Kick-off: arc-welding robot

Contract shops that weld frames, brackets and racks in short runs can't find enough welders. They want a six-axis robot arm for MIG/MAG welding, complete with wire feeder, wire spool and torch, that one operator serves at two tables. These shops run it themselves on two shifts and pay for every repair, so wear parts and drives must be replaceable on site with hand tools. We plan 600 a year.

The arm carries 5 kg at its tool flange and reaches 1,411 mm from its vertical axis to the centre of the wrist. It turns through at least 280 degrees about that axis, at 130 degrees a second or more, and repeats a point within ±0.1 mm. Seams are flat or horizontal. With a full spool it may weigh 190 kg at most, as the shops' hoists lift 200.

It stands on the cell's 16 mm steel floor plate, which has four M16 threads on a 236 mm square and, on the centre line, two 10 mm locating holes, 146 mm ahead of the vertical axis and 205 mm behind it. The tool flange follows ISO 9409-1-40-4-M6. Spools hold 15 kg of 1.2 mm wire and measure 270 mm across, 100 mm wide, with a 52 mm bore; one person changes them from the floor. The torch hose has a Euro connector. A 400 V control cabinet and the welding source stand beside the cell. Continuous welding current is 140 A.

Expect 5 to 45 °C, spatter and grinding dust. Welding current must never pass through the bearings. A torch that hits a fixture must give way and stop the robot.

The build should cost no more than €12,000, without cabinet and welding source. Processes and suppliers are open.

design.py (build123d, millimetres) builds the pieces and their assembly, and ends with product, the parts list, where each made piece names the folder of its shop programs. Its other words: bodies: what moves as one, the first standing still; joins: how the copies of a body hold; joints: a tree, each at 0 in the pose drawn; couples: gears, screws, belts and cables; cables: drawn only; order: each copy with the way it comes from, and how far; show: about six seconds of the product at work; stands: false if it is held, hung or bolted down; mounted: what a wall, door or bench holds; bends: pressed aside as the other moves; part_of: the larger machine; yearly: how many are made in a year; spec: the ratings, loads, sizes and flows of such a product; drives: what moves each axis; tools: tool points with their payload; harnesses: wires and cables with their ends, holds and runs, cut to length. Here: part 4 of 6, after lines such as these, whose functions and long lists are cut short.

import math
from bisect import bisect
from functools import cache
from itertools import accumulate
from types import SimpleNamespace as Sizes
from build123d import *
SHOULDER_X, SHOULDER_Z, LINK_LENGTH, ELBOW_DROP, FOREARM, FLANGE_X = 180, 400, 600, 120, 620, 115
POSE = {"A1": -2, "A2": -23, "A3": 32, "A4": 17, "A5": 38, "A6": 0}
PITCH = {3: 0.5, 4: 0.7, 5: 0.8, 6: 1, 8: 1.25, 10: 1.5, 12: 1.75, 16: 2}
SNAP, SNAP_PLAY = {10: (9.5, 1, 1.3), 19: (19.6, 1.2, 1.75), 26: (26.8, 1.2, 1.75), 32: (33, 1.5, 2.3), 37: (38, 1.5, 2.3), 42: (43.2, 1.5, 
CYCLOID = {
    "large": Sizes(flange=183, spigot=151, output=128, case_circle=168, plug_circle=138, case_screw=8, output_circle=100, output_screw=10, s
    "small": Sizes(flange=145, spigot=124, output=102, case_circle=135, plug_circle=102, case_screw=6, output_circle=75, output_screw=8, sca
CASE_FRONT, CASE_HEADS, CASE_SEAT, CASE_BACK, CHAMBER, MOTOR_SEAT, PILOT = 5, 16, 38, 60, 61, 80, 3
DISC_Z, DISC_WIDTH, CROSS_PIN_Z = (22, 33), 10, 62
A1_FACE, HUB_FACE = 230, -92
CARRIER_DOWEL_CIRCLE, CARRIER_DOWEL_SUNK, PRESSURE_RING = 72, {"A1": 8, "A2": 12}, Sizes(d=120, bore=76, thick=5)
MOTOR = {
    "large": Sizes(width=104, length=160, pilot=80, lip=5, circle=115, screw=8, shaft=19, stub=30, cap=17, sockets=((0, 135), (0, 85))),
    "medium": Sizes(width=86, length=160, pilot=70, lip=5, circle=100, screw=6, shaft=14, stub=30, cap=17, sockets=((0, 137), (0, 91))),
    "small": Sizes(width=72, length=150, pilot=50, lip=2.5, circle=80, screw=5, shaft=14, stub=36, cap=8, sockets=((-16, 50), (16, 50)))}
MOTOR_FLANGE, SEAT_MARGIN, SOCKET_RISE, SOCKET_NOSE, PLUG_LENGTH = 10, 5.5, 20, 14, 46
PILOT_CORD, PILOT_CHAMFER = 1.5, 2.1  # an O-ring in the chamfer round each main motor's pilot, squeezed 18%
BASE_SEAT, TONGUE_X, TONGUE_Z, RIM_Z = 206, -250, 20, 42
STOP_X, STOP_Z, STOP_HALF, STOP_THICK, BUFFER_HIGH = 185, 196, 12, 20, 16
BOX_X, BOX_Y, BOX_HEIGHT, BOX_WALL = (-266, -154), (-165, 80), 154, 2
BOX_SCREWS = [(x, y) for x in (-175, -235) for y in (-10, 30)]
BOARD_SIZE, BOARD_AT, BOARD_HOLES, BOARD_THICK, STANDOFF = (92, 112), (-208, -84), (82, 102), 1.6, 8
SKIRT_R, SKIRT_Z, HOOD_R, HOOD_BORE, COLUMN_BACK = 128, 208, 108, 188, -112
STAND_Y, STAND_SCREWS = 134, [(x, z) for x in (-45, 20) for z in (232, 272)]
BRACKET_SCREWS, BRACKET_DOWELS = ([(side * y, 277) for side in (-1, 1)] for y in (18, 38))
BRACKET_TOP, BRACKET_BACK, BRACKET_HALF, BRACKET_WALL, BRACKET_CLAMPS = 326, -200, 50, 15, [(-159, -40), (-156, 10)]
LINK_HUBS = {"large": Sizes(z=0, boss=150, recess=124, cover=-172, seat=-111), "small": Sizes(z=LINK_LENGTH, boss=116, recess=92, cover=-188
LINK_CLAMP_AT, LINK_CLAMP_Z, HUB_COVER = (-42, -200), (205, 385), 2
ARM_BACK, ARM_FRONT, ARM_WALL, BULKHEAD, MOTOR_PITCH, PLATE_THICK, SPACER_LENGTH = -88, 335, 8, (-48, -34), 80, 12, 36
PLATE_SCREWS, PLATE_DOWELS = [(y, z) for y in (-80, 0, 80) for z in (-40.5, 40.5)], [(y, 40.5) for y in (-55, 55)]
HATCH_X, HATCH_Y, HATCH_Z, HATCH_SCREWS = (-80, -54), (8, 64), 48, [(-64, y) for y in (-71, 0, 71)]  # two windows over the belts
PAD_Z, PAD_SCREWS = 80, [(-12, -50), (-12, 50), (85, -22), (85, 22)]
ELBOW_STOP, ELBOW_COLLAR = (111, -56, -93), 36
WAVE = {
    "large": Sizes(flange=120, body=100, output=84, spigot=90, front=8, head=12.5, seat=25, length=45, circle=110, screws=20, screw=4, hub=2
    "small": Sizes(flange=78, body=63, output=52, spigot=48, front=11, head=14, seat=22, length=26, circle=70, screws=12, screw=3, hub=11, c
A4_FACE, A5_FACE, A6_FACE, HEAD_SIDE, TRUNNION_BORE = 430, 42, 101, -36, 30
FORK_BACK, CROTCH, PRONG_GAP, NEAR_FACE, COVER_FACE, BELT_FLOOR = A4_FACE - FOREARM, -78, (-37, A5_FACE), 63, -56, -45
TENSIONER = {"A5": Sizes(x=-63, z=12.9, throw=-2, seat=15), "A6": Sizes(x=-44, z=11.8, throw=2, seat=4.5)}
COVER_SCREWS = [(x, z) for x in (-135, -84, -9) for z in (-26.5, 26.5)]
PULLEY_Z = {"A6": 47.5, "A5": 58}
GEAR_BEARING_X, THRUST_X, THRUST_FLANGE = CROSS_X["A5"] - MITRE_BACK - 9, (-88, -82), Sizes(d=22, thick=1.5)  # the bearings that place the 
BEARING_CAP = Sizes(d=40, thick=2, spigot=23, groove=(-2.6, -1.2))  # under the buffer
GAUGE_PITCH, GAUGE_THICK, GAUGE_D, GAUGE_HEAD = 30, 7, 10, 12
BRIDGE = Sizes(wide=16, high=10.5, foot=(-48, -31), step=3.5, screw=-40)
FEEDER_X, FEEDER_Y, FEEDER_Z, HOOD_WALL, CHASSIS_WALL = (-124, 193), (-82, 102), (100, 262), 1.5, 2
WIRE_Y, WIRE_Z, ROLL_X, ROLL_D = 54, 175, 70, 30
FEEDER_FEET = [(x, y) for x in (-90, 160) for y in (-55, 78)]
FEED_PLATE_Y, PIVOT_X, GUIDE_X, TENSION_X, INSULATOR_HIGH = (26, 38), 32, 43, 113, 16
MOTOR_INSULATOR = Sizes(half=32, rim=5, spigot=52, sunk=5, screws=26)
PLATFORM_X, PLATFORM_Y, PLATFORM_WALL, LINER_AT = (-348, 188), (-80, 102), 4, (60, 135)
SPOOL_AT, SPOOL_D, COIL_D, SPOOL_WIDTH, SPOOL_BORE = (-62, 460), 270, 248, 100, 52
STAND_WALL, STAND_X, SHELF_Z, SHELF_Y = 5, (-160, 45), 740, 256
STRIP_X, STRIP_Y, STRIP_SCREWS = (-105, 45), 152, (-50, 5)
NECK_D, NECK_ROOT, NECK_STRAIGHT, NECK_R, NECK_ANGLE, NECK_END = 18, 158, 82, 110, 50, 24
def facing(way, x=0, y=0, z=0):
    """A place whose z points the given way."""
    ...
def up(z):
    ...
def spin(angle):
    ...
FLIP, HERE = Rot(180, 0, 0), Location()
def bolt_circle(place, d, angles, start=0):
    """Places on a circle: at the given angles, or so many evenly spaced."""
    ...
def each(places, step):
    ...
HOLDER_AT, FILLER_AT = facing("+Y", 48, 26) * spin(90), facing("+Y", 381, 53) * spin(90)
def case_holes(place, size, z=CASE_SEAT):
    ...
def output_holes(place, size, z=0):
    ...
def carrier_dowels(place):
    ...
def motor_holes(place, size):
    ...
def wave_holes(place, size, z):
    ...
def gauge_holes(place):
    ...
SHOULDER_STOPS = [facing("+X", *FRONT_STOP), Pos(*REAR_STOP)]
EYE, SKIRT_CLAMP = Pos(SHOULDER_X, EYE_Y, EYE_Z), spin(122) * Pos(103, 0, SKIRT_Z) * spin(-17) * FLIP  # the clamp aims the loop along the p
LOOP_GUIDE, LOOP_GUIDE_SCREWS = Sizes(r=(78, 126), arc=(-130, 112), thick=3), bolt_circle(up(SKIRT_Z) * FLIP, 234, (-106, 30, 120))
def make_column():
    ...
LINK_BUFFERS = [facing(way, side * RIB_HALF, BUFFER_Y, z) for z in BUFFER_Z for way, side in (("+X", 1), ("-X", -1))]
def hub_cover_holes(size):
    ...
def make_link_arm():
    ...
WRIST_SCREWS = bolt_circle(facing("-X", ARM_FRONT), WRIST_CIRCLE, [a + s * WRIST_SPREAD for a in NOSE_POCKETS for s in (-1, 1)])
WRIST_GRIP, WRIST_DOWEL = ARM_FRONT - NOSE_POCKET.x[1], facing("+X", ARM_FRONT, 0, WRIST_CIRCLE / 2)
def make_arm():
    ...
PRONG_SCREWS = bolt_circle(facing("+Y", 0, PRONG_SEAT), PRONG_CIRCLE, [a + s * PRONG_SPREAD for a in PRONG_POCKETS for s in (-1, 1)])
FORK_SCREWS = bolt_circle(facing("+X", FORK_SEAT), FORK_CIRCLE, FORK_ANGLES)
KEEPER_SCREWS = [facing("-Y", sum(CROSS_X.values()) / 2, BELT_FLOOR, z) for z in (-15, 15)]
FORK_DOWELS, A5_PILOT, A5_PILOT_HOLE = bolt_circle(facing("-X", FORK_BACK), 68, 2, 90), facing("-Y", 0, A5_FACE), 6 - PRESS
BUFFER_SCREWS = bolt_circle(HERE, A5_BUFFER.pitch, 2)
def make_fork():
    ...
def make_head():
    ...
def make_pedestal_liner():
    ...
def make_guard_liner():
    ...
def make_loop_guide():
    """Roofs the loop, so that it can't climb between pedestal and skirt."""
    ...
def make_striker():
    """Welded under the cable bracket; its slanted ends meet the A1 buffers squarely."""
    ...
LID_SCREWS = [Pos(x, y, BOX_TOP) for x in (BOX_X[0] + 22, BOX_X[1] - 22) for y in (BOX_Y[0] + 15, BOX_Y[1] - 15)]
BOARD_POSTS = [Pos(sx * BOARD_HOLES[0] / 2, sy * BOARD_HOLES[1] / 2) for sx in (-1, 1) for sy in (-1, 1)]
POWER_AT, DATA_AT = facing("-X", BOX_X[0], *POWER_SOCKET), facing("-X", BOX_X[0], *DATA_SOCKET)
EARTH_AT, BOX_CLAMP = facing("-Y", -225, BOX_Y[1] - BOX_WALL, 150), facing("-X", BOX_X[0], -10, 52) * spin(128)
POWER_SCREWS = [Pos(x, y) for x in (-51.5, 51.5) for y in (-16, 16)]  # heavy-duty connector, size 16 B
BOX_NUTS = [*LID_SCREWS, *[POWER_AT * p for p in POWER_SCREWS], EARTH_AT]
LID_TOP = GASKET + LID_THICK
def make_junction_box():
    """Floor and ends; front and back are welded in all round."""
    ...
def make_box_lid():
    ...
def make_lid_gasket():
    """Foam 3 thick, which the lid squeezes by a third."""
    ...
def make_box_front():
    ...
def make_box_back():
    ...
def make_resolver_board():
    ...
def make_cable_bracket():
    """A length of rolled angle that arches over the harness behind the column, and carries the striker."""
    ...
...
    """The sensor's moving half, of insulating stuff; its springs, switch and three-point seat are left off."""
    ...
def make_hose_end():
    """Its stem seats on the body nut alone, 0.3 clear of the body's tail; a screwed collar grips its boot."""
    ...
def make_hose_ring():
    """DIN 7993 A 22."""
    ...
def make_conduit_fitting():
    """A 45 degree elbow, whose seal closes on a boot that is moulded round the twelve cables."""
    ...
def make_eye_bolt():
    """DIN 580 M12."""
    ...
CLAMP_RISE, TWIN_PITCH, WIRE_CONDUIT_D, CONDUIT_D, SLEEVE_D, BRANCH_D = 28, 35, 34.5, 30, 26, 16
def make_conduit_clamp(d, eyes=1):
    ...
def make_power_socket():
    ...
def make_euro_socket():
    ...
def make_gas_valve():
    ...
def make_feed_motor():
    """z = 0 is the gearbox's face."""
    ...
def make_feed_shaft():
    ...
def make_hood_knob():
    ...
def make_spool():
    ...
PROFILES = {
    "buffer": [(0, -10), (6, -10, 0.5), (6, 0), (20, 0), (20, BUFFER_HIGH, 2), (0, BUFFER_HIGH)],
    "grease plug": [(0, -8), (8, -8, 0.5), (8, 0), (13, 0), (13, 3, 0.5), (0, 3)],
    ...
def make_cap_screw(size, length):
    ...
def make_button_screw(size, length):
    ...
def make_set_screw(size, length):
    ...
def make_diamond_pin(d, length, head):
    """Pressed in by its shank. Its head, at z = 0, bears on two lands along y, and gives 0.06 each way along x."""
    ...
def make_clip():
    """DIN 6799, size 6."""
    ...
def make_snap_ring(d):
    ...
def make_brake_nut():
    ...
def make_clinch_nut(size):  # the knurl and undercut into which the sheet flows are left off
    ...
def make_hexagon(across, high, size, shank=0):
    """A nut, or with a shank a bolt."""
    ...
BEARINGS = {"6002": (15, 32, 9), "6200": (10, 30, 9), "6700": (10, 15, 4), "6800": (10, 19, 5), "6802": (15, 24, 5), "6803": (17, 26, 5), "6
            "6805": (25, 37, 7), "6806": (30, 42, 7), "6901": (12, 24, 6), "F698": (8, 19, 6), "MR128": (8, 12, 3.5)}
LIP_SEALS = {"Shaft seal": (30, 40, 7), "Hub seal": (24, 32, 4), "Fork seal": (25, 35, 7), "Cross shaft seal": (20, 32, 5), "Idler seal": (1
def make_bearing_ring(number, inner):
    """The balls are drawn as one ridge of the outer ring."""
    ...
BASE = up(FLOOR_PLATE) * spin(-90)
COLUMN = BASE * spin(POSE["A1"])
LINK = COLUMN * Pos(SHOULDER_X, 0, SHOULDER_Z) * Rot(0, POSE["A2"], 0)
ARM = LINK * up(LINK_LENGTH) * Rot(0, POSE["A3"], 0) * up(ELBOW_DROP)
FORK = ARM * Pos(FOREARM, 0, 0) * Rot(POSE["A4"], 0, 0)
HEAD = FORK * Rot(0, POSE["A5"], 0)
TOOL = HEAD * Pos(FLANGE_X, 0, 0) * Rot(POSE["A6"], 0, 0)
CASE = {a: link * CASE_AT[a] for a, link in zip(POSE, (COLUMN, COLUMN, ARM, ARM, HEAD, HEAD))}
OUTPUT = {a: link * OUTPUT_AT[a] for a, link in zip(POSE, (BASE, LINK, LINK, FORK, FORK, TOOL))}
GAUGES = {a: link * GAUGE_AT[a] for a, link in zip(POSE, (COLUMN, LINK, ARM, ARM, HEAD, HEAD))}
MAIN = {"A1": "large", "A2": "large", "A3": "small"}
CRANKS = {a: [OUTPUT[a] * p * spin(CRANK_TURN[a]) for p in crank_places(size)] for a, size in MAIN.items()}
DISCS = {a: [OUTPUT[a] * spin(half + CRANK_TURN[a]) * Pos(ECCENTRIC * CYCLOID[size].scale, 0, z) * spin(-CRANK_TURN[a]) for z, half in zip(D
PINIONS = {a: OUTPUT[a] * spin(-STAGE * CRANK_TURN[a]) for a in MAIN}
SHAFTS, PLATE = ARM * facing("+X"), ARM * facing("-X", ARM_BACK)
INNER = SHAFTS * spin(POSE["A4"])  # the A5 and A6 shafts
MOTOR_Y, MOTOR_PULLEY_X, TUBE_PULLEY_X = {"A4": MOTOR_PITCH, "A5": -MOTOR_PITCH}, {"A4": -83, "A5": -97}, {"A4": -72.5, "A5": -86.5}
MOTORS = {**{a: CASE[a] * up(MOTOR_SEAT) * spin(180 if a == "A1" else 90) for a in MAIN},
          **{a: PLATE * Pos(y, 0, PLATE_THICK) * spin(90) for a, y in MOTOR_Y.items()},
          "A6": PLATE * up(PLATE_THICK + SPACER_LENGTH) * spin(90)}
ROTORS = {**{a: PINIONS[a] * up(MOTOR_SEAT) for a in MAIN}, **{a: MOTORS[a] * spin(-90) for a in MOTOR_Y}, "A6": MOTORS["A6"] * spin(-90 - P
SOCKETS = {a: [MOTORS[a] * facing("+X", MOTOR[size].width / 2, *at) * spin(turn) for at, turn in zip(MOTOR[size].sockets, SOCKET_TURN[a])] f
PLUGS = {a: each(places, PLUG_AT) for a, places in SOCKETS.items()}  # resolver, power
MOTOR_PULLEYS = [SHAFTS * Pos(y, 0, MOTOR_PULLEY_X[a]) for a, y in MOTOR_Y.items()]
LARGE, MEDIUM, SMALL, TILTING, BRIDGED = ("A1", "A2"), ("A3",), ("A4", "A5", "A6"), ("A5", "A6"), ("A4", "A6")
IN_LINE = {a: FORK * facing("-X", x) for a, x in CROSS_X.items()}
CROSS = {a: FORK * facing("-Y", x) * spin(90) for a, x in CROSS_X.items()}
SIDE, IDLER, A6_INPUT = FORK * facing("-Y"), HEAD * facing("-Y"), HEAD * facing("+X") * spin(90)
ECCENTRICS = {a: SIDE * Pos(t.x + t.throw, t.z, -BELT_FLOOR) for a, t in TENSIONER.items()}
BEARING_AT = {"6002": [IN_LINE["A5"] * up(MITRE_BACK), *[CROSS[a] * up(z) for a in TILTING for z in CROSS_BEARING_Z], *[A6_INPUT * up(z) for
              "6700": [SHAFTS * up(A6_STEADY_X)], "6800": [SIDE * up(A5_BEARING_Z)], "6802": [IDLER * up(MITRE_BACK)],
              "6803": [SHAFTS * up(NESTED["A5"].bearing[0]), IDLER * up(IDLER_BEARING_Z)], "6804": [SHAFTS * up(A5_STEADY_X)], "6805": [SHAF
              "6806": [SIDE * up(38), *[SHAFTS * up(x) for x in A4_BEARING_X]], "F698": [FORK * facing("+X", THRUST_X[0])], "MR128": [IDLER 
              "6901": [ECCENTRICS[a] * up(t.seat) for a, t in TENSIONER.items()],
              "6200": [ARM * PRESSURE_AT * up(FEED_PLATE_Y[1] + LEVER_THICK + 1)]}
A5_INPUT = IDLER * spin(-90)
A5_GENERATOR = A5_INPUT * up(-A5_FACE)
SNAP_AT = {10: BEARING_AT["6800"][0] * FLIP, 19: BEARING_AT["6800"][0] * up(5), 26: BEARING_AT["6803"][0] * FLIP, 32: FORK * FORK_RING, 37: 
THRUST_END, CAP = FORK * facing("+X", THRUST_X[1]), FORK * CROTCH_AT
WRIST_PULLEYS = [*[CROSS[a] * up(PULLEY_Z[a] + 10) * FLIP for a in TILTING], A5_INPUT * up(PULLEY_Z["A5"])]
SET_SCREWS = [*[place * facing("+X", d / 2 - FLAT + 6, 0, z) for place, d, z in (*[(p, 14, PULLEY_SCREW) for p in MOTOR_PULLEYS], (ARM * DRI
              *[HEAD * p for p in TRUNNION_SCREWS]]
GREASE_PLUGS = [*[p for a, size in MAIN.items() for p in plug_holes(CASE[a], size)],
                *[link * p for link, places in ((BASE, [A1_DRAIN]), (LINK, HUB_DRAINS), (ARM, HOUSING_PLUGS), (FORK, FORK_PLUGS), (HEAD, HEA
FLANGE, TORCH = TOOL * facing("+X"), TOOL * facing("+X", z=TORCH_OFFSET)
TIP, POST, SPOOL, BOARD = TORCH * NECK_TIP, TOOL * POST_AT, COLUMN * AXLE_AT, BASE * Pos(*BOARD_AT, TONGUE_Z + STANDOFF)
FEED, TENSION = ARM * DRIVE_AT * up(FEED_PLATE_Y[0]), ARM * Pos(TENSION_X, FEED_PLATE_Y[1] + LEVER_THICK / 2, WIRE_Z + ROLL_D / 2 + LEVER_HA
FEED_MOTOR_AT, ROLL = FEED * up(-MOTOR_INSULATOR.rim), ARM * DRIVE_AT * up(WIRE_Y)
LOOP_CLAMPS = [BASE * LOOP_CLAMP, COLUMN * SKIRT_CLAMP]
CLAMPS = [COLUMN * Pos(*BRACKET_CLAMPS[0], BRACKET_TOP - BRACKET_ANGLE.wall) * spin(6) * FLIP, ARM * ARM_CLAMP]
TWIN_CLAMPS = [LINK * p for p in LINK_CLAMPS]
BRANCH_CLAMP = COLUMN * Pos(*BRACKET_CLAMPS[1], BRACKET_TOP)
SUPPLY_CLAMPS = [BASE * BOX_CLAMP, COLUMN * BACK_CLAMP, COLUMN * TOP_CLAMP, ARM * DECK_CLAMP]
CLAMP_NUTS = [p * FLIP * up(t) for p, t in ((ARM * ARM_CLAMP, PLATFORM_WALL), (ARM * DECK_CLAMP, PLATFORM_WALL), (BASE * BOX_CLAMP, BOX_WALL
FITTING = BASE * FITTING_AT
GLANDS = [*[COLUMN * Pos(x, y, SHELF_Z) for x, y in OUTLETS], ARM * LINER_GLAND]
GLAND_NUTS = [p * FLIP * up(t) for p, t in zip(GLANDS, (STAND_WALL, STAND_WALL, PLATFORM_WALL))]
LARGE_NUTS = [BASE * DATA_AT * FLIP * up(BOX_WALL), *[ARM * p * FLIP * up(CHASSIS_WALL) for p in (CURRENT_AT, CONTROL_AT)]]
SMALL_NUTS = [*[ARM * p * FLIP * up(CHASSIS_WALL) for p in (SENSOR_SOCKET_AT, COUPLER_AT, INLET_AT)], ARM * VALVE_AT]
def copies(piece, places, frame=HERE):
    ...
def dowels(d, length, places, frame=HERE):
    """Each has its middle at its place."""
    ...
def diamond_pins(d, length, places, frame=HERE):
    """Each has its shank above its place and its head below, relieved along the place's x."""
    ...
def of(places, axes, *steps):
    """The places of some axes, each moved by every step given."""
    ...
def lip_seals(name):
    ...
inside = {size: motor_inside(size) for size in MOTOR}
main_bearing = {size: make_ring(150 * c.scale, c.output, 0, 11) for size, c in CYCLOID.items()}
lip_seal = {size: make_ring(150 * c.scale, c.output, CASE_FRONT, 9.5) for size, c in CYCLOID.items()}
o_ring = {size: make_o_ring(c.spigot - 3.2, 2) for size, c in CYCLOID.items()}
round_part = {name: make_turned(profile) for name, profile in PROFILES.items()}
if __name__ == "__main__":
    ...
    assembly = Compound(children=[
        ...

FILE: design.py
        *copies(round_part["buffer"], [*[BASE * facing(w, STOP_X, s * STOP_HALF, STOP_Z) for w, s in (("+Y", 1), ("-Y", -1))], *[LINK * p for p in LINK_BUFFERS]]),  # Buffer
        BASE * make_junction_box(),  # Junction box-1
        *copies(make_button_screw(6, 12), [Pos(x, y, TONGUE_Z + BOX_WALL) for x, y in BOX_SCREWS], BASE),  # Box screw
        BASE * make_box_back(),  # Box back-1
        BASE * make_lid_gasket(),  # Lid gasket-1
        FITTING * make_conduit_fitting(),  # Conduit fitting-1
        FITTING * FLIP * up(BOX_WALL) * make_hexagon(46, 6, 40),  # Fitting nut-1
        BASE * EARTH_AT * up(0.8) * make_button_screw(4, 8),  # Earth screw-1
        *copies(make_clinch_nut(4), [*[BASE * p for p in BOX_NUTS], *[ARM * EURO_AT * p for p in EURO_SCREWS], ARM * FRONT_SCREW]),  # Small clinch nut
        BASE * make_box_front(),  # Box front-1
        BASE * make_box_lid(),  # Box lid-1
        *copies(make_button_screw(4, 12), each(LID_SCREWS, up(LID_TOP)), BASE),  # Lid screw
        *copies(make_ring(4.2, 3, 0, STANDOFF), each(BOARD_POSTS, up(-STANDOFF)), BOARD),  # Board standoff
        BOARD * make_resolver_board(),  # Resolver board-1
        *copies(make_button_screw(3, 8), each(BOARD_POSTS, up(BOARD_THICK)), BOARD),  # Board screw
        BASE * POWER_AT * make_power_socket(),  # Power socket-1
        *copies(make_button_screw(4, 10), [*[BASE * POWER_AT * p * up(4) for p in POWER_SCREWS], *[ARM * EURO_AT * p * up(4) for p in EURO_SCREWS]]),  # Socket screw
        BASE * DATA_AT * round_part["large socket"],  # Data socket-1

        COLUMN * make_column(),  # Column-1
        COLUMN * EYE * make_ring(30, 12.5, 0, 2.5),  # Eye shim-1
        COLUMN * EYE * up(2.5) * spin(25) * make_eye_bolt(),  # Eye bolt-1
        COLUMN * make_cable_bracket(),  # Cable bracket-1
        COLUMN * make_bracket_foot(),  # Bracket foot-1
        *copies(make_cap_screw(10, 30), [facing("-X", COLUMN_BACK - BRACKET_WALL, y, z) for y, z in BRACKET_SCREWS], COLUMN),  # Bracket screw
        *dowels(10, 30, [facing("-X", COLUMN_BACK + 2, *BRACKET_DOWELS[0])], COLUMN),  # Bracket dowel
        *diamond_pins(10, 30, [facing("+X", COLUMN_BACK + 2, *BRACKET_DOWELS[1])], COLUMN),  # Bracket diamond pin
        COLUMN * up(STOP_Z) * make_striker(),  # Striker-1
        *copies(make_stop_pin(), SHOULDER_STOPS, COLUMN),  # Stop pin
        ARM * facing("-Y", *ELBOW_STOP) * make_elbow_stop(),  # Elbow stop-1
        *copies(make_conduit_clamp(SLEEVE_D), LOOP_CLAMPS),  # Loop clamp
        BASE * make_pedestal_liner(),  # Pedestal liner-1
        BASE * make_guard_liner(),  # Guard liner-1
        COLUMN * make_loop_guide(),  # Loop guide-1
        *copies(make_button_screw(5, 12), each(LOOP_GUIDE_SCREWS, up(LOOP_GUIDE.thick)), COLUMN),  # Loop guide screw
        *copies(make_conduit_clamp(CONDUIT_D), CLAMPS + SUPPLY_CLAMPS),  # Conduit clamp
        *copies(make_conduit_clamp(CONDUIT_D, 2), TWIN_CLAMPS),  # Twin clamp
        BRANCH_CLAMP * make_conduit_clamp(BRANCH_D),  # Branch clamp-1
        LINK * make_link_arm(),  # Link arm-1
        LINK * facing("-Y", 0, LINK_HUBS["large"].cover) * make_hub_cover("large"),  # Shoulder cover-1
        LINK * facing("-Y", 0, LINK_HUBS["small"].cover, LINK_LENGTH) * make_hub_cover("small"),  # Elbow cover-1
        *copies(make_button_screw(4, 10), [p * up(HUB_COVER) for size in LINK_HUBS for p in hub_cover_holes(size)], LINK),  # Hub cover screw
        ARM * make_arm(),  # Arm-1
        HEAD * HOLDER_AT * make_gauge_holder(),  # Gauge holder-1
        *dowels(3, 8, bolt_circle(HOLDER_AT, 12, [0]), HEAD),  # Gauge dowel
        *diamond_pins(3, 8, bolt_circle(HOLDER_AT * FLIP, 12, [180]), HEAD),  # Gauge diamond pin
        *copies(make_cap_screw(4, 10), gauge_holes(HOLDER_AT * up(GAUGE_THICK - 4)), HEAD),  # Gauge screw
        *copies(make_gauge_bridge(), of(GAUGES, BRIDGED)),  # Gauge bridge
        *copies(make_button_screw(5, 16), of(GAUGES, BRIDGED, Pos(BRIDGE.screw, 0))),  # Bridge screw
        *copies(make_gauge_cartridge("long"), of(GAUGES, MAIN)),  # Long gauge cartridge
        *copies(make_gauge_pin("long"), of(GAUGES, MAIN)),  # Long gauge pin
        *copies(make_gauge_cartridge("short"), of(GAUGES, SMALL)),  # Gauge cartridge
        *copies(make_gauge_pin("short"), of(GAUGES, SMALL)),  # Gauge pin
        *copies(make_spring("gauge"), of(GAUGES, POSE, up(GAUGE_FLOOR))),  # Gauge spring
        *copies(make_ring(7, 4, GAUGE_HEAD - 6, GAUGE_HEAD), of(GAUGES, POSE)),  # Gauge bush

        *copies(make_cycloid_case("large"), of(CASE, LARGE)),  # Large pin ring
        *copies(make_cycloid_carrier("large"), of(OUTPUT, LARGE)),  # Large carrier
        *copies(make_cycloid_crank("large"), CRANKS["A1"] + CRANKS["A2"]),  # Large crank
        *copies(make_cycloid_disc("large"), DISCS["A1"] + DISCS["A2"]),  # Large cycloid disc
        *copies(main_bearing["large"], of(CASE, LARGE, up(10), up(44))),  # Large main bearing
        *copies(lip_seal["large"], of(CASE, LARGE)),  # Large lip seal
        *copies(o_ring["large"], of(CASE, LARGE, up(47.3))),  # Large O-ring
        *copies(make_pinion("large"), of(PINIONS, LARGE)),  # Large pinion
        *copies(make_ring(5, 0, 0, 28), of(PINIONS, LARGE, facing("+Y", 0, -14, CROSS_PIN_Z))),  # Large cross pin
        *copies(make_cap_screw(8, 40), [p for a in LARGE for p in case_holes(CASE[a], "large", CASE_HEADS)]),  # Large case screw
        *copies(make_cap_screw(10, 40), [p for a in LARGE for p in output_holes(OUTPUT[a], "large", BASE_SEAT - A1_FACE)]),  # Large carrier screw
        OUTPUT["A2"] * up(BASE_SEAT - A1_FACE) * make_pressure_ring(),  # Pressure ring-1
        *copies(make_diamond_pin(10, 20, CARRIER_DOWEL_SUNK["A2"]), [p for a, sunk in CARRIER_DOWEL_SUNK.items() for p in carrier_dowels(OUTPUT[a] * up(-sunk))]),  # Carrier dowel
        CASE["A3"] * make_cycloid_case("small"),  # Small pin ring-1
        OUTPUT["A3"] * make_cycloid_carrier("small"),  # Small carrier-1
        *copies(make_cycloid_crank("small"), CRANKS["A3"]),  # Small crank
        *copies(make_cycloid_disc("small"), DISCS["A3"]),  # Small cycloid disc
        *copies(main_bearing["small"], of(CASE, MEDIUM, up(10), up(44))),  # Small main bearing
        CASE["A3"] * lip_seal["small"],  # Small lip seal-1
        CASE["A3"] * up(47.3) * o_ring["small"],  # Small O-ring-1
        PINIONS["A3"] * make_pinion("small"),  # Small pinion-1
        PINIONS["A3"] * facing("+Y", 0, -10, CROSS_PIN_Z) * make_ring(5, 0, 0, 20),  # Small cross pin-1
        *copies(make_cap_screw(6, 35), case_holes(CASE["A3"], "small", CASE_HEADS)),  # Small case screw
        *copies(make_cap_screw(8, 55), output_holes(OUTPUT["A3"], "small", LINK_HUBS["small"].seat - HUB_FACE)),  # Small carrier screw
        *copies(make_o_ring(MOTOR["large"].pilot, PILOT_CORD), of(CASE, LARGE, up(MOTOR_SEAT - 0.6))),  # Large pilot seal
        CASE["A3"] * up(MOTOR_SEAT - 0.6) * make_o_ring(MOTOR["medium"].pilot, PILOT_CORD),  # Small pilot seal-1
        *copies(round_part["grease plug"], GREASE_PLUGS),  # Grease plug

        *copies(make_motor_housing("large"), of(MOTORS, LARGE)),  # Large motor housing
        *copies(make_motor_cap("large"), of(MOTORS, LARGE)),  # Large motor cap
        *copies(make_motor_stator("large"), of(MOTORS, LARGE)),  # Large motor stator
        *copies(make_motor_rotor("large"), of(ROTORS, LARGE)),  # Large motor rotor
        *copies(inside["large"].brake, of(MOTORS, LARGE)),  # Large motor brake
        *copies(inside["large"].resolver, of(MOTORS, LARGE)),  # Large motor resolver
        *copies(inside["large"].bearing, of(MOTORS, LARGE, up(3), up(112))),  # Large motor bearing
        MOTORS["A3"] * make_motor_housing("medium"),  # Medium motor housing-1
        MOTORS["A3"] * make_motor_cap("medium"),  # Medium motor cap-1
        MOTORS["A3"] * make_motor_stator("medium"),  # Medium motor stator-1
        ROTORS["A3"] * make_motor_rotor("medium"),  # Medium motor rotor-1
        MOTORS["A3"] * inside["medium"].brake,  # Medium motor brake-1
        MOTORS["A3"] * inside["medium"].resolver,  # Medium motor resolver-1
        *copies(inside["medium"].bearing, of(MOTORS, MEDIUM, up(3), up(112))),  # Medium motor bearing
        *copies(make_motor_housing("small"), of(MOTORS, SMALL)),  # Small motor housing
        *copies(make_motor_cap("small"), of(MOTORS, SMALL)),  # Small motor cap
        *copies(make_motor_stator("small"), of(MOTORS, SMALL)),  # Small motor stator
        *copies(make_motor_rotor("small"), of(ROTORS, SMALL)),  # Small motor rotor
        *copies(inside["small"].brake, of(MOTORS, SMALL)),  # Small motor brake
        *copies(inside["small"].resolver, of(MOTORS, SMALL)),  # Small motor resolver
        *copies(inside["small"].bearing, of(MOTORS, SMALL, up(3), up(112))),  # Small motor bearing
        *copies(make_motor_socket(), [p for a in LARGE for p in SOCKETS[a]]),  # Large motor socket
        *copies(make_motor_socket(), SOCKETS["A3"]),  # Medium motor socket
        *copies(make_motor_socket(), [p for a in SMALL for p in SOCKETS[a]]),  # Small motor socket
        *copies(round_part["motor plug"], [p for a in POSE for p in PLUGS[a]]),  # Motor plug
        *copies(make_cap_screw(8, 22), [p for a in LARGE for p in motor_holes(MOTORS[a] * up(MOTOR_FLANGE), "large")]),  # Large motor screw
        *copies(make_cap_screw(6, 20), motor_holes(MOTORS["A3"] * up(MOTOR_FLANGE), "medium")),  # Medium motor screw
        *copies(make_cap_screw(4, 20), [p for a in MOTOR_Y for p in motor_holes(MOTORS[a] * up(MOTOR_FLANGE + 0.8), "small")]),  # Small motor screw
        *copies(make_ring(9, 4.3, 0, 0.8), [p for a in MOTOR_Y for p in motor_holes(MOTORS[a] * up(MOTOR_FLANGE), "small")]),  # Motor washer
        *copies(make_cap_screw(5, 55), motor_holes(MOTORS["A6"] * up(MOTOR_FLANGE), "small")),  # Spacer screw

        PLATE * make_motor_plate(),  # Motor plate-1
        *copies(make_cap_screw(5, 16), [Pos(y, z, PLATE_THICK - 6) for y, z in PLATE_SCREWS], PLATE),  # Plate screw
        *dowels(6, 16, [Pos(*PLATE_DOWELS[0])], PLATE),  # Plate dowel
        *diamond_pins(6, 16, [Pos(*PLATE_DOWELS[1]) * FLIP], PLATE),  # Plate diamond pin
        ARM * up(HATCH_Z) * make_belt_hatch(),  # Belt hatch-1
        *copies(make_button_screw(4, 10), [Pos(x, y, HATCH_Z + HUB_COVER) for x, y in HATCH_SCREWS], ARM),  # Hatch screw
        PLATE * up(PLATE_THICK) * make_motor_spacer(),  # Motor spacer-1
        PLATE * up(PLATE_THICK) * ACCESS_AT * make_turned(PROFILES["grease plug"]),  # Access plug-1
        SHAFTS * make_nested_shaft("A4"),  # A4 tube-1
        INNER * make_nested_shaft("A5"),  # A5 tube-1
        INNER * make_nested_shaft("A6"),  # A6 shaft-1
        *copies(make_steady_bush(), map(up, STEADY_X), INNER),  # Steady bush
        INNER * make_coupling(),  # Coupling-1
        *copies(make_motor_pulley(), MOTOR_PULLEYS),  # Motor pulley
        SHAFTS * up(TUBE_PULLEY_X["A4"]) * make_a4_pulley(),  # A4 pulley-1
        INNER * up(TUBE_PULLEY_X["A5"]) * make_a5_pulley(),  # A5 pulley-1
        *copies(make_set_screw(4, 6), SET_SCREWS),  # Set screw
        *copies(make_belt(MOTOR_PITCH, ARM_PULLEY, 9), [SHAFTS * Pos(min(y, 0), 0, TUBE_PULLEY_X[a] + 1.5) for a, y in MOTOR_Y.items()]),  # Arm belt
        ARM * HOUSING_AT * make_wrist_housing(),  # Wrist housing-1
        SHAFTS * make_a4_input_shaft(),  # A4 input shaft-1
        SHAFTS * up(RING_NUT_X) * make_ring_nut(),  # Ring nut-1
        INNER * make_a5_gear_shaft(),  # A5 gear shaft-1
        INNER * make_a6_gear_shaft(),  # A6 gear shaft-1
        ARM * FILLER_AT * make_filler_block(),  # Filler block-1
        ARM * FILLER_AT * up(GAUGE_THICK) * make_filler_cap(),  # Filler cap-1
        *copies(make_cap_screw(4, 10), gauge_holes(FILLER_AT * up(GAUGE_THICK - 4)), ARM),  # Filler screw
        *copies(make_cap_screw(6, 25), each(WRIST_SCREWS, up(WRIST_GRIP)), ARM),  # Wrist screw
        *dowels(6, 16, [WRIST_DOWEL], ARM),  # Wrist dowel
        CASE["A4"] * make_wave_case("large"),  # A4 circular spline-1
        CASE["A4"] * make_wave_rollers("large"),  # A4 crossed rollers-1
        OUTPUT["A4"] * make_wave_output("large", RING_NUT.d + 0.5),  # A4 flexspline-1
        CASE["A4"] * make_a4_generator(),  # A4 wave generator-1
        *copies(make_cap_screw(4, 20), wave_holes(CASE["A4"], "large", WAVE["large"].head)),  # A4 unit screw
        FORK * make_fork(),  # Fork-1
        *copies(make_cap_screw(5, 30), FORK_SCREWS, FORK),  # Fork screw
        *diamond_pins(6, 16, each(FORK_DOWELS, FLIP), FORK),  # Fork dowel
        FORK * facing("-X", THRUST_X[0]) * make_gear_spacer(),  # Gear spacer-1
        THRUST_END * make_ring(10, 4.3, 0, 1),  # End washer-1
        THRUST_END * up(1) * make_button_screw(4, 10),  # End screw-1
        CAP * make_bearing_cap(),  # Bearing cap-1
        CAP * up(sum(BEARING_CAP.groove) / 2) * make_o_ring(BEARING_CAP.spigot - 1.6, 1),  # Cap seal-1
        CAP * up(BEARING_CAP.thick) * make_a5_buffer(),  # A5 buffer-1
        *copies(make_cap_screw(4, 16), each(BUFFER_SCREWS, up(BEARING_CAP.thick + 6)), CAP),  # Buffer screw
        *dowels(6, 20, [A5_PILOT], FORK),  # A5 pilot
        HEAD * make_head(),  # Head-1
        CASE["A5"] * make_wave_case("small"),  # A5 circular spline-1
        CASE["A5"] * make_wave_rollers("small"),  # A5 crossed rollers-1
        OUTPUT["A5"] * make_wave_output("small", 6),  # A5 flexspline-1
        A5_GENERATOR * make_a5_generator(),  # A5 wave generator-1
        *copies(make_set_screw(4, 5), GENERATOR_SCREWS, A5_GENERATOR),  # Generator set screw
        CASE["A6"] * make_wave_case("small"),  # A6 circular spline-1
        CASE["A6"] * make_wave_rollers("small"),  # A6 crossed rollers-1
        OUTPUT["A6"] * make_wave_output("small", 8),  # A6 flexspline-1
        CASE["A6"] * spin(-90) * make_a6_generator(),  # A6 wave generator-1
        CASE["A6"] * up(GENERATOR_NOSE) * FLIP * make_cap_screw(4, 12),  # Generator screw-1
        *copies(make_cap_screw(3, 14), [p for a in TILTING for p in wave_holes(CASE[a], "small", WAVE["small"].head)]),  # Head unit screw
        *copies(make_cap_screw(4, 20), PRONG_SCREWS, FORK),  # Prong screw

        *copies(make_mitre_gear(15), [IN_LINE["A5"], IDLER]),  # Hollow mitre gear
        *copies(make_mitre_gear(8), [IN_LINE["A6"], CROSS["A5"], CROSS["A6"], A6_INPUT]),  # Mitre gear
        CROSS["A5"] * make_cross_shaft("A5"),  # A5 cross shaft-1
        CROSS["A6"] * make_cross_shaft("A6"),  # A6 cross shaft-1
        A5_INPUT * make_a5_input_shaft(),  # A5 input shaft-1
        A6_INPUT * make_a6_input_shaft(),  # A6 input shaft-1
        IDLER * make_idler_tube(),  # Idler tube-1
        IDLER * make_trunnion(),  # Trunnion-1
        IDLER * up(-HEAD_SIDE) * make_trunnion_ring(),  # Trunnion ring-1
        IDLER * up(TRUNNION_SEAL_Z) * make_o_ring(27.5, 1.5),  # Trunnion seal-1
        *copies(make_wrist_pulley(), WRIST_PULLEYS),  # Wrist pulley
        SIDE * up(PULLEY_Z["A5"] + 1.25) * make_wrist_belt("A5"),  # A5 belt-1
        SIDE * up(PULLEY_Z["A6"] + 1.25) * make_wrist_belt("A6"),  # A6 belt-1
        ECCENTRICS["A5"] * make_eccentric("A5"),  # A5 eccentric-1
        ECCENTRICS["A6"] * make_eccentric("A6"),  # A6 eccentric-1
        BEARING_AT["6901"][0] * Pos(-TENSIONER["A5"].throw, 0, 6) * make_button_screw(4, 28),  # A5 roller screw-1
        BEARING_AT["6901"][1] * Pos(-TENSIONER["A6"].throw, 0, 6) * make_button_screw(4, 18),  # A6 roller screw-1
        *copies(make_bearing_ring("6002", True), BEARING_AT["6002"]),  # Bearing 6002 inner
        *copies(make_bearing_ring("6002", False), BEARING_AT["6002"]),  # Bearing 6002 outer
        *copies(make_bearing_ring("6200", True), BEARING_AT["6200"]),  # Bearing 6200 inner
        *copies(make_bearing_ring("6200", False), BEARING_AT["6200"]),  # Bearing 6200 outer
        *copies(make_bearing_ring("6901", True), BEARING_AT["6901"]),  # Bearing 6901 inner
        *copies(make_bearing_ring("6901", False), BEARING_AT["6901"]),  # Bearing 6901 outer
        *copies(make_bearing_ring("6800", True), BEARING_AT["6800"]),  # Bearing 6800 inner
        *copies(make_bearing_ring("6800", False), BEARING_AT["6800"]),  # Bearing 6800 outer
        *copies(make_bearing_ring("6802", True), BEARING_AT["6802"]),  # Bearing 6802 inner
        *copies(make_bearing_ring("6802", False), BEARING_AT["6802"]),  # Bearing 6802 outer
        *copies(make_bearing_ring("6804", True), BEARING_AT["6804"]),  # Bearing 6804 inner
        *copies(make_bearing_ring("6804", False), BEARING_AT["6804"]),  # Bearing 6804 outer
        *copies(make_bearing_ring("6806", True), BEARING_AT["6806"]),  # Bearing 6806 inner
        *copies(make_bearing_ring("6806", False), BEARING_AT["6806"]),  # Bearing 6806 outer
        *copies(make_bearing_ring("6700", True), BEARING_AT["6700"]),  # Bearing 6700 inner
        *copies(make_bearing_ring("6700", False), BEARING_AT["6700"]),  # Bearing 6700 outer
        *copies(make_bearing_ring("6803", True), BEARING_AT["6803"]),  # Bearing 6803 inner
        *copies(make_bearing_ring("6803", False), BEARING_AT["6803"]),  # Bearing 6803 outer
        *copies(make_bearing_ring("6805", True), BEARING_AT["6805"]),  # Bearing 6805 inner
        *copies(make_bearing_ring("6805", False), BEARING_AT["6805"]),  # Bearing 6805 outer
        *copies(make_bearing_ring("F698", True), BEARING_AT["F698"]),  # Bearing F698 inner
        *copies(make_bearing_ring("F698", False), BEARING_AT["F698"]),  # Bearing F698 outer
        *copies(make_bearing_ring("MR128", True), BEARING_AT["MR128"]),  # Bearing MR128 inner
        *copies(make_bearing_ring("MR128", False), BEARING_AT["MR128"]),  # Bearing MR128 outer
        SNAP_AT[10] * make_snap_ring(10),  # Snap ring 10-1
        SNAP_AT[19] * make_snap_ring(19),  # Snap ring 19-1
        SNAP_AT[26] * make_snap_ring(26),  # Snap ring 26-1
        SNAP_AT[32] * make_snap_ring(32),  # Snap ring 32-1
        SNAP_AT[37] * make_snap_ring(37),  # Snap ring 37-1
        SNAP_AT[42] * make_snap_ring(42),  # Snap ring 42-1
        *lip_seals("Shaft seal"),  # Shaft seal
        *lip_seals("Hub seal"),  # Hub seal
        *lip_seals("Fork seal"),  # Fork seal
        *lip_seals("Cross shaft seal"),  # Cross shaft seal
        *lip_seals("Idler seal"),  # Idler seal
        *lip_seals("Inner seal"),  # Inner seal
        SIDE * up(-BELT_FLOOR) * make_bearing_keeper(),  # Bearing keeper-1
        *copies(make_button_screw(3, 8), each(KEEPER_SCREWS, up(KEEPER_THICK)), FORK),  # Keeper screw
        SIDE * up(-COVER_FACE) * make_belt_cover(),  # Belt cover-1
        *copies(make_cap_screw(3, 12), [Pos(x, z, COVER_GRIP - COVER_FACE) for x, z in COVER_SCREWS], SIDE),  # Cover screw
        FLANGE * make_tool_flange(),  # Tool flange-1
        *copies(make_cap_screw(4, 12), each(HUB_SCREWS, up(-9)), FLANGE),  # Flange screw
        *diamond_pins(5, 12, each(HUB_DOWELS, FLIP), FLANGE),  # Hub dowel

        *dowels(6, 16, [HERE, up(INSULATOR_LENGTH)], FLANGE * FLANGE_DOWEL),  # Flange dowel
        FLANGE * make_flange_insulator(),  # Flange insulator-1
        TOOL * make_torch_bracket(),  # Torch bracket-1
        *copies(make_cap_screw(6, 45), each(FLANGE_SCREWS, up(BRACKET_FOOT)), FLANGE),  # Tool screw
        POST * make_torch_insulator(),  # Torch insulator-1
        *dowels(5, 12, POST_DOWELS + each(POST_DOWELS, up(POST_HEIGHT)), POST),  # Post dowel
        *copies(make_cap_screw(6, 25), each(POST_SCREWS, up(12)), POST),  # Insulator screw
        *copies(make_cap_screw(5, 20), each(HOLDER_SCREWS, up(12 - POST_HEIGHT)), POST),  # Holder screw
        TORCH * make_torch_holder(),  # Torch holder-1
        *dowels(3, 8, [SENSOR_KEY], TORCH),  # Sensor dowel
        TORCH * make_sensor_housing(),  # Collision sensor-1
        TORCH * make_sensor_carrier(),  # Sensor carrier-1
        TORCH * round_part["bellows"],  # Sensor bellows-1
        TORCH * make_sensor_ring(),  # Sensor ring-1
        TORCH * make_torch_body(),  # Torch body-1
        *dowels(3, 30, [NECK_KEY * up(157)], TORCH),  # Neck dowel
        TORCH * make_body_nut(),  # Body nut-1
        TORCH * up(BODY_SHOULDER) * make_body_spring(),  # Body spring-1
        TORCH * up(BODY_SHOULDER + BODY_SPRING.fitted) * make_ring(25, BODY_SHANK + 0.05, 0, 1),  # Body washer-1
        *copies(make_o_ring(8, 2), [up(18.2), up(NECK_ROOT - 0.8)], TORCH),  # Torch seal
        TORCH * make_hose_nut(),  # Hose nut-1
        TORCH * make_hose_end(),  # Hose end-1
        TORCH * up(HOSE_RING_Z) * make_hose_ring(),  # Hose ring-1
        TORCH * make_union_nut(),  # Union nut-1
        TORCH * make_neck_collar(),  # Neck collar-1
        TORCH * make_neck_sleeve(),  # Neck sleeve-1
        TORCH * SLEEVE_SCREW * up(2) * make_cap_screw(4, 10),  # Sleeve screw-1
        TORCH * make_neck_tube("Torch neck"),  # Torch neck-1
        TORCH * make_neck_tube("Neck insulation"),  # Neck insulation-1
        TORCH * make_neck_tube("Neck jacket"),  # Neck jacket-1
        TIP * make_gas_diffuser(),  # Gas diffuser-1
        TIP * round_part["contact tip"],  # Contact tip-1
        TIP * round_part["nozzle bush"],  # Nozzle bush-1
        TIP * make_gas_nozzle(),  # Gas nozzle-1

        ARM * make_platform(),  # Platform-1
        *copies(make_cap_screw(8, 20), [Pos(x, y, PAD_Z + PLATFORM_WALL) for x, y in PAD_SCREWS], ARM),  # Platform screw
        ARM * UPRIGHT_SCREW * make_button_screw(5, 8),  # Upright screw-1
        *copies(round_part["standoff"], [*[Pos(x, y, PAD_Z + PLATFORM_WALL) for x, y in FEEDER_FEET], *FEED_PLATE_FEET], ARM),  # Feeder insulator
        *copies(make_hexagon(10, 3, 6), [facing("-Z", x, y, PAD_Z) for x, y in FEEDER_FEET], ARM),  # Insulator nut
        *copies(make_hexagon(13, 6.8, 8), CLAMP_NUTS),  # Clamp nut
        ARM * make_feeder_chassis(),  # Feeder chassis-1
        *copies(make_button_screw(6, 10), [*[Pos(x, y, FEEDER_FLOOR) for x, y in FEEDER_FEET], *each(FEED_PLATE_SCREWS, up(CHASSIS_WALL))], ARM),  # Chassis screw
        ARM * make_feeder_hood(),  # Feeder hood-1
        ARM * FRONT_SCREW * make_button_screw(4, 8),  # Front screw-1
        *copies(make_clinch_nut(5), CLINCH_NUTS, ARM),  # Clinch nut
        *copies(make_hood_knob(), HOOD_KNOBS, ARM),  # Hood knob
        ARM * make_feed_plate(),  # Feed plate-1
        FEED * make_motor_insulator(),  # Motor insulator-1
        *copies(make_cap_screw(4, 16), each(RIM_SCREWS, up(MOTOR_INSULATOR.rim)), FEED),  # Rim screw
        FEED_MOTOR_AT * make_feed_motor(),  # Feed motor-1
        FEED_MOTOR_AT * make_feed_shaft(),  # Feed motor shaft-1
        *copies(make_button_screw(4, 12), each(FEED_SCREWS, up(FEED_SCREW_Z)), FEED),  # Feed motor screw
        ROLL * make_roll_hub(),  # Roll hub-1
        ROLL * make_roll_sleeve(),  # Roll sleeve-1
        ROLL * make_feed_roll(),  # Feed roll-1
        ARM * PIVOT_AT * up(FEED_PLATE_Y[1]) * make_pressure_lever(),  # Pressure lever-1
        *copies(round_part["shoulder screw"], [PIVOT_AT * up(FEED_PLATE_Y[1]), PRESSURE_AT * up(FEED_PLATE_Y[1] + LEVER_THICK)], ARM),  # Shoulder screw
        ARM * PRESSURE_AT * up(FEED_PLATE_Y[1] + LEVER_THICK) * make_ring(16, 10, 0, 1),  # Roll shim-1
        ARM * TENSION_AT * up(FEED_PLATE_Y[1]) * make_tension_post(),  # Tension post-1
        ARM * TENSION_AT * up(FEED_PLATE_Y[0] - 0.85) * make_clip(),  # Post clip-1
        TENSION * up(1) * make_spring("tension"),  # Pressure spring-1
        *copies(make_ring(12, 4.3, 0, 1), [HERE, up(17)], TENSION),  # Tension washer
        TENSION * up(29) * make_ring(4, 0, -70, 0),  # Tension screw-1
        TENSION * make_ring(6, 4.3, -27, -1),  # Tension sleeve-1
        TENSION * up(18) * round_part["knurled nut"],  # Tension knob-1
        ARM * GUIDE_AT * make_guide_post(),  # Guide post-1
        ARM * facing("+X", 0, WIRE_Y, WIRE_Z) * make_guide_tube(),  # Guide tube-1
        ARM * EURO_AT * make_euro_socket(),  # Euro socket-1
        ARM * EURO_AT * round_part["torch plug"],  # Torch plug-1
        ARM * INLET_AT * make_inlet_guide(),  # Inlet guide-1
        ARM * VALVE_AT * make_gas_valve(),  # Gas valve-1
        ARM * COUPLER_AT * round_part["coupler"],  # Gas coupler-1
        ARM * CURRENT_AT * round_part["large socket"],  # Current socket-1
        ARM * CURRENT_AT * round_part["current plug"],  # Current plug-1
        ARM * SENSOR_SOCKET_AT * round_part["small socket"],  # Signal socket-1
        ARM * CONTROL_AT * round_part["control socket"],  # Control socket-1
        *copies(round_part["gland"], GLANDS),  # Conduit gland
        *copies(make_hexagon(36, 6, 32), GLAND_NUTS),  # Gland nut
        *copies(make_hexagon(30, 5, 25), LARGE_NUTS),  # Large lock nut
        *copies(make_hexagon(20, 5, 16), SMALL_NUTS),  # Small lock nut

        COLUMN * make_spool_stand(),  # Spool stand-1
        COLUMN * Pos(0, STRIP_Y, SHELF_Z) * make_shelf_strip(),  # Shelf strip-1
        *copies(make_cap_screw(5, 12), each(STRIP_HOLES, up(STAND_WALL)), COLUMN),  # Strip screw
        *copies(make_cap_screw(10, 20), [facing("+Y", x, STAND_Y + STAND_WALL, z) for x, z in STAND_SCREWS], COLUMN),  # Stand screw
        SPOOL * make_spool_axle(),  # Spool axle-1
        SPOOL * FLIP * up(STAND_WALL) * make_hexagon(18, 10.8, 12),  # Axle nut-1
        *copies(make_drag_washer(), [up(4), up(BRAKE_SEAT)], SPOOL),  # Drag washer
        SPOOL * make_spool_hub(),  # Spool hub-1
        *dowels(8, 24, [DRIVE_PIN * up(4)], SPOOL),  # Drive pin
        SPOOL * up(BRAKE_SEAT + DRAG_WASHER.thick) * make_keyed_washer(),  # Keyed washer-1
        SPOOL * up(DRAG_SPRING_Z) * make_spring("drag"),  # Drag spring-1
        SPOOL * up(DRAG_SPRING_Z + 22) * make_spring_cup(),  # Spring cup-1
        SPOOL * up(DRAG_SPRING_Z + 24.5) * make_brake_nut(),  # Brake nut-1
        SPOOL * up(SPOOL_SEAT) * make_spool(),  # Spool-1
        SPOOL * up(SPOOL_SEAT) * make_ring(COIL_D, 152, 5, SPOOL_WIDTH - 5),  # Wire coil-1
        SPOOL * up(SPOOL_SEAT + SPOOL_WIDTH - 12) * make_hub_nut(),  # Hub nut-1
    ])


# ---------------------------------------------------------------- the product

def point(place, x=0, y=0, z=0):
    return [round(v, 4) for v in (place * Pos(x, y, z)).position]


def way(place, x=0, y=0, z=1):
    return [round(v, 7) for v in ((place * Pos(x, y, z)).position - place.position).normalized()]


def names(piece, last, first=1):
    return [f"{piece}-{k}" for k in range(first, last + 1)]


def batch(piece, count, number):
    """The so-manieth set of count copies."""
    return names(piece, count * number, count * (number - 1) + 1)


def thread(d, z0, z1, male, pitch=None, place=HERE):
    return {"male": male, "d": d, "pitch": pitch or PITCH[d], "from": point(place, z=z0), "to": point(place, z=z1)}


def bought(name, finish=None, grams=None, material=None, threads=None):
    return {k: v for k, v in dict(bought=name, finish=finish, grams=grams, material=material, threads=threads).items() if v}


ORANGE, BLACK, BROWN, DARK = "#e9602c paint", "#1c1e21 paint", "#7c3a30 plastic", "blackened steel"
# The castings are A356-T6, and the plate is S355MC, which bends on one thickness
CAST, ALUMINIUM, PLATE_STEEL, SHEET, FREE, TOUGH = "aluminium A356", "aluminium 6061-T6", "structural steel S355", "steel DC01", "free-cutting steel 11SMnPb30", "alloy steel 42CrMo4"
MADE = [
    ("ductile iron", ORANGE, ["Base"]),
    (CAST, ORANGE, ["Column", "Link arm", "Arm", "Fork", "Head"]),
    (ALUMINIUM, ORANGE, ["Motor plate", "Wrist housing", "Belt cover"]),
    ("aluminium 5052-H32", ORANGE, ["Shoulder cover", "Elbow cover", "Belt hatch"]),
    ("aluminium 5052-H32", "black anodised aluminium", ["Loop guide"]),
    (ALUMINIUM, "aluminium", ["Bearing cap", "Motor spacer", "Motor pulley", "A4 pulley", "A5 pulley", "Torch bracket", "Torch holder", "Feed plate", "Pressure lever"]),
    (ALUMINIUM, "black anodised aluminium", ["Sensor ring"]),
    (PLATE_STEEL, BLACK, ["Guard", "Guard door", "Stop block", "Striker", "Cable bracket", "Bracket foot", "Platform", "Spool stand", "Shelf strip"]),
    (PLATE_STEEL, "zinc steel", ["Pressure ring"]),
    (SHEET, BLACK, ["Junction box", "Box front", "Box back", "Box lid", "Feeder chassis"]),
    (SHEET, ORANGE, ["Feeder hood"]),
    (SHEET, "zinc steel", ["Bearing keeper", "Keyed washer"]),
    (FREE, "zinc steel", ["Gauge holder", "Gauge bridge", "Gauge cartridge", "Long gauge cartridge", "Filler block", "Filler cap", "Tension post", "Guide post", "Spring cup"]),
    (FREE, DARK, ["A5 eccentric", "A6 eccentric", "Gear spacer", "Trunnion ring", "Roll hub"]),
    ("stainless steel 304", "steel", ["Gauge pin", "Long gauge pin", "Neck jacket"]),
    (TOUGH, DARK, ["Stop pin", "Elbow stop"]),
    ("steel C45", DARK, ["Spool axle", "Wrist pulley", "Ring nut", "Trunnion", "Tool flange"]),
    (TOUGH, "steel", ["A4 tube", "A5 tube", "A6 shaft", "A4 input shaft", "A5 gear shaft", "A6 gear shaft", "A5 cross shaft", "A6 cross shaft", "A5 input shaft", "A6 input shaft", "Idler tube"]),
    ("case-hardening steel 16MnCr5", "steel", ["Large pinion", "Small pinion", "Feed roll"]),
    ("phenolic laminate", BROWN, ["Flange insulator", "Torch insulator", "Motor insulator", "Roll sleeve", "Drag washer"]),
    ("acetal (POM)", "black plastic", ["Inlet guide", "Spool hub", "Hub nut"]),
    ("PA6-GF30", "black plastic", ["Neck sleeve"]),
    ("brass C360", "brass", ["Torch body", "Body nut", "Hose nut", "Union nut", "Neck collar", "Gas diffuser", "Guide tube"]),
    ("copper", "copper", ["Torch neck"]),
    ("copper", "nickel", ["Gas nozzle"]),
    ("foam", "black rubber", ["Lid gasket"]),
    ("spring steel", "steel", ["Pressure spring", "Drag spring", "Gauge spring"]),
    ("FR4", "green plastic", ["Resolver board"])]
pieces = {name: {"folder": name.lower().replace(" ", "_"), "material": material, "finish": finish} for material, finish, group in MADE for name in group}

# Threads cut on the lathe: diameter, from, to, male, pitch
TURNED_THREADS = {
    "Stop pin": [(12, -20, -4, True, 1.75)], "Elbow stop": [(16, -22, -4, True, 2)], "Filler cap": [(6, -6.8, -1.5, True, 1)], "Inlet guide": [(16, -12, -3, True, 1.5)],
    "Spool axle": [(12, -20, -4, True, 1.75), (10, 73, AXLE_END, True, 1.5)], "Spool hub": [(42, 64, HUB_END, False, 2)], "Hub nut": [(42, -32, -4, True, 2)],
    "Sensor ring": [(36, 44.5, 50, False, 1.5)], "Torch body": [(16, 26, BODY_SHOULDER - 3, True, 1.5), (30, 155, 168, True, 1.5)],
    "Body nut": [(16, HOSE_FACE, BODY_SHOULDER, False, 1.5), (30, HOSE_FACE, 32, True, 1.5)],
    "A4 input shaft": [(RING_NUT.thread, RING_NUT_X + 1.5, RING_NUT_X + 8, True, 1)], "Ring nut": [(RING_NUT.thread, 0, RING_NUT.length, False, 1)],
    "Hose nut": [(30, 23, 34.5, False, 1.5)], "Union nut": [(30, 154, 170, False, 1.5)], "Gas diffuser": [(10, -10, -2, True, 1), (14, 0, 12, True, 1)]}
for name, cut in TURNED_THREADS.items():
    pieces[name]["threads"] = [thread(*t) for t in cut]
pieces["Column"]["threads"] = [thread(12, 0, -22, False, place=p) for p in SHOULDER_STOPS]
pieces["Arm"]["threads"] = [thread(16, 0, -22, False, place=facing("-Y", *ELBOW_STOP))]
pieces["Filler block"]["threads"] = [thread(6, GAUGE_THICK, 0, False)]
pieces["Torch neck"]["threads"] = [thread(10, 0, -NECK_THREAD, False, 1, NECK_TIP)]

STANDARD = {
    "ISO4762 M3x12": ["Cover screw"], "ISO4762 M3x14": ["Head unit screw"], "ISO4762 M4x10": ["Gauge screw", "Filler screw", "Sleeve screw"], "ISO4762 M4x12": ["Flange screw", "Generator screw"],
    "ISO4762 M4x16": ["Rim screw", "Buffer screw"], "ISO4762 M4x20": ["A4 unit screw", "Prong screw", "Small motor screw"], "ISO4762 M5x16": ["Plate screw"], "ISO4762 M5x20": ["Holder screw"],
    "ISO4762 M5x30": ["Fork screw"], "ISO4762 M5x55": ["Spacer screw"], "ISO4762 M6x20": ["Medium motor screw"], "ISO4762 M6x25": ["Wrist screw", "Insulator screw"],
    "ISO4762 M6x35": ["Small case screw"], "ISO4762 M6x45": ["Tool screw"], "ISO4762 M8x20": ["Platform screw"], "ISO4762 M8x22": ["Large motor screw"],
    "ISO4762 M8x40": ["Large case screw"], "ISO4762 M8x55": ["Small carrier screw"], "ISO4762 M10x20": ["Stand screw"], "ISO4762 M10x30": ["Bracket screw"], "ISO4762 M10x40 12.9": ["Large carrier screw"],
    "ISO7380 M3x8": ["Board screw", "Keeper screw"], "ISO7380 M4x8": ["Earth screw"], "ISO7380 M4x10": ["Socket screw", "Hub cover screw", "Hatch screw", "End screw"],
    "ISO7380 M4x12": ["Lid screw", "Feed motor screw"], "ISO4026 M4x5": ["Generator set screw"],
    "ISO7380 M4x18": ["A6 roller screw"], "ISO7380 M4x28": ["A5 roller screw"], "ISO7380 M5x12": ["Loop guide screw"], "ISO7380 M5x16": ["Bridge screw"], "ISO7380 M6x10": ["Chassis screw"], "ISO7380 M6x12": ["Box screw"],
    "ISO7380 M8x20": ["Guard screw"], "ISO4026 M4x6": ["Set screw"], "ROD M4x70": ["Tension screw"], "DIN466 M4": ["Tension knob"], "DIN6799 6": ["Post clip"],
    "ISO4032 M8": ["Clamp nut"], "ISO4032 M12": ["Axle nut"], "ISO4035 M6": ["Insulator nut"], "ISO7040 M10": ["Brake nut"], "ISO7089 M4": ["Motor washer"], "ISO7089 M16": ["Anchor washer"],
    "ISO2338 3x8": ["Gauge dowel", "Sensor dowel"], "ISO2338 3x30": ["Neck dowel"], "ISO2338 5x12": ["Post dowel"], "ISO2338 6x16": ["Flange dowel", "Plate dowel", "Wrist dowel"],
    "ISO2338 8x24": ["Drive pin"], "ISO2338 10x30": ["Bracket dowel"], "STANDOFF M3x8": ["Board standoff"]}
pieces |= {name: bought(standard, DARK) for standard, group in STANDARD.items() for name in group}
DIAMOND_PINS = {"Carrier dowel": "10x20", "Fork dowel": "6x16", "Hub dowel": "5x12", "Bracket diamond pin": "10x30", "Plate diamond pin": "6x16", "Gauge diamond pin": "3x8"}
pieces |= {name: bought(f"diamond dowel pin {size}, hardened, with ground press-fit shank", DARK, material="steel") for name, size in DIAMOND_PINS.items()}
for number, (bore, outside, width) in BEARINGS.items():
    name = f"ball bearing {number} {bore}x{outside}x{width}" if number in ("6700", "6806", "F698", "MR128") else f"BEARING {number}"
    pieces |= {f"Bearing {number} {ring}": bought(name, "steel") for ring in ("inner", "outer")}
pieces |= {name: bought("radial shaft seal {}x{}x{}".format(*size), "black rubber", material="rubber FKM") for name, size in LIP_SEALS.items()}
pieces |= {f"Snap ring {d}": bought(f"snap ring (circlip) {'SB' if groove > d else 'SW'} {d}", DARK, material="spring steel") | {"flexible": True} for d, (groove, *_) in SNAP.items()}

for size, name, grams in (("large", "cycloidal reducer size 60 N, 121:1, 600 N m, 1500 peak", (3400, 3200, 300, 600, 240, 30)),
                          ("small", "cycloidal reducer size 20 E, 121:1, 167 N m, 412 peak", (1700, 1550, 150, 310, 120, 20))):
    s, c = size.title(), CYCLOID[size]
    pieces |= {f"{s} {part}": bought(name, finish, g) for part, finish, g in zip(
        ("pin ring", "carrier", "crank", "cycloid disc", "main bearing", "lip seal"), (ORANGE, "steel", "steel", "steel", "steel", "black rubber"), grams)}
    pieces[f"{s} carrier"]["threads"] = [thread(c.output_screw, 0, -18, False, place=p) for p in output_holes(HERE, size)]
    pieces[f"{s} O-ring"] = bought(name, "black rubber", 2, "rubber NBR")
for size, name, grams in (("large", "AC servo motor 400 V 1.2 kW, 5.7 N m, 16 peak", 7000), ("medium", "AC servo motor 400 V 0.75 kW, 2.4 N m, 7 peak", 4800), ("small", "AC servo motor 400 V 0.4 kW, 1 N m, 3 peak", 3000)):
    pieces |= {f"{size.title()} motor {part}": bought(name + ", with 24 V brake and resolver", finish, round(share * grams)) for part, finish, share in (
        ("housing", BLACK, 0.2), ("cap", BLACK, 0.1), ("stator", "copper", 0.32), ("rotor", "steel", 0.18), ("brake", "steel", 0.12), ("resolver", "copper", 0.03), ("bearing", "steel", 0.015), ("socket", BLACK, 0.01))}
for a, size, name, grams in (("A4", "large", "strain wave reducer, hollow, size 25, 80:1", 2100), ("A5", "small", "strain wave reducer, size 17, 80:1", 560), ("A6", "small", "strain wave reducer, size 17, 50:1", 560)):
    pieces |= {f"{a} {part}": bought(name, finish, round(share * grams)) for part, finish, share in (
        ("circular spline", ORANGE, 0.58), ("flexspline", DARK, 0.3), ("wave generator", "steel", 0.1), ("crossed rollers", "steel", 0.013))}
    pieces[f"{a} flexspline"]["threads"] = [thread(d, 0, -depth, False, place=p) for d, depth, places in WAVE_THREADS[size] for p in places]
pieces["A5 wave generator"]["threads"] = [thread(4, 0, -4.5, False, place=p) for p in GENERATOR_SCREWS]

FEED_MOTOR, SENSOR, WIRE = "planetary gear motor 24 V 60 W with encoder", "hollow torch collision sensor, spring-centred, with insulating carrier and 24 V switch", "welding wire 1.2 mm, 15 kg on spool D270"
pieces |= {
    "Anchor bolt": bought("ISO4017 M16x35", DARK) | {"hosted": True},  # into the floor plate of the cell
    "Locating pin": bought("ISO2338 10x30", "steel"),
    "Strip screw": bought("ISO4762 M5x12", "zinc steel"),
    "Front screw": bought("ISO7380 M4x8", "zinc steel"),
    "Upright screw": bought("ISO7380 M5x8", "zinc steel"),
    "Buffer": bought("polyurethane buffer 20x16 with M6 stud", "white plastic", 10, threads=[thread(6, 0, -10, True)]),  # a run-on at speed crushes it, and it is then renewed
    "A5 buffer": bought("polyurethane buffer block 52x14x12 with two steel bushes", "white plastic", 12),
    "A5 pilot": bought("dowel pin with pulling thread 6x20, ISO 8735", "steel", 4),
    "Gauge bush": bought("drill bush 4x7x6, DIN 179", "steel", 1),
    "Trunnion seal": bought("O-ring 27.5x1.5", "black rubber", 0.2, "rubber NBR"),
    "Cap seal": bought("O-ring 21x1", "black rubber", 0.1, "rubber NBR"),
    "End washer": bought("washer 4.3x10x1, hardened", DARK, 0.5),
    "Body spring": bought("disc spring 35.5x18.3x0.9, DIN 2093 C", DARK, 5, "spring steel"),
    "Body washer": bought("DIN 988 shim washer 18x25x1", "steel", 2),
    "Hose ring": bought("round wire snap ring DIN 7993 A22", DARK, 2, "spring steel") | {"flexible": True},
    "Coupling": bought("bellows coupling 28x32 with clamp hubs, bores 14 and 10, 4.5 N m", "aluminium", 40),
    "Nozzle bush": bought("nozzle insulator M14x1 with collar, mica-silicone laminate, 500 C", "grey plastic", 4, "mica", [thread(14, 0, 12, False, 1)]),
    "Neck insulation": bought("braided glass sleeving 13x1.4, silicone coated", "white plastic", 15, "glass fabric"),
    "Tension washer": bought("washer 4.3x12x1, ISO 7093", "zinc steel", 1),
    "Tension sleeve": bought("spacer sleeve 4.3x6x26", "zinc steel", 3),
    "Eye bolt": bought("DIN 580 eye bolt M12", ORANGE, 180, "steel", [thread(12, 0, -20.5, True)]),
    "Eye shim": bought("shim 12.5x30x2.5, which sets the eye's direction", ORANGE, 11, "steel"),
    "Large pilot seal": bought("O-ring 80x1.5", "black rubber", 1, "rubber NBR"),
    "Small pilot seal": bought("O-ring 70x1.5", "black rubber", 1, "rubber NBR"),
    "Torch seal": bought("O-ring 8x2, heat resistant", "black rubber", 0.2, "silicone"),
    "Access plug": bought("screw plug M8 with bonded seal", "zinc steel", 6, threads=[thread(8, 0, -8, True)]),
    "Grease plug": bought("screw plug M8 with bonded seal", "zinc steel", 6, threads=[thread(8, 0, -8, True)]),
    "Conduit clamp": bought("hinged conduit clamp 30 with M8 stud", "black plastic", 40, threads=[thread(8, 0, -11, True)]),
    "Twin clamp": bought("twin hinged conduit clamp 30 with M8 stud", "black plastic", 70, threads=[thread(8, 0, -11, True)]),
    "Loop clamp": bought("hinged cable clamp 26 with M8 stud", "black plastic", 35, threads=[thread(8, 0, -11, True)]),
    "Pedestal liner": bought("self-adhesive PA 66 wear strip 0.5x170", "black plastic", 46, "nylon"),
    "Guard liner": bought("self-adhesive PA 66 wear strip 0.5x160", "black plastic", 63, "nylon"),
    "Conduit fitting": bought("sealed elbow gland M40, 45 degrees", "black plastic", 45, threads=[thread(40, 0, -10, True, 1.5)]),
    "Fitting nut": bought("lock nut M40x1.5", "nickel", 25, threads=[thread(40, 0, 6, False, 1.5)]),
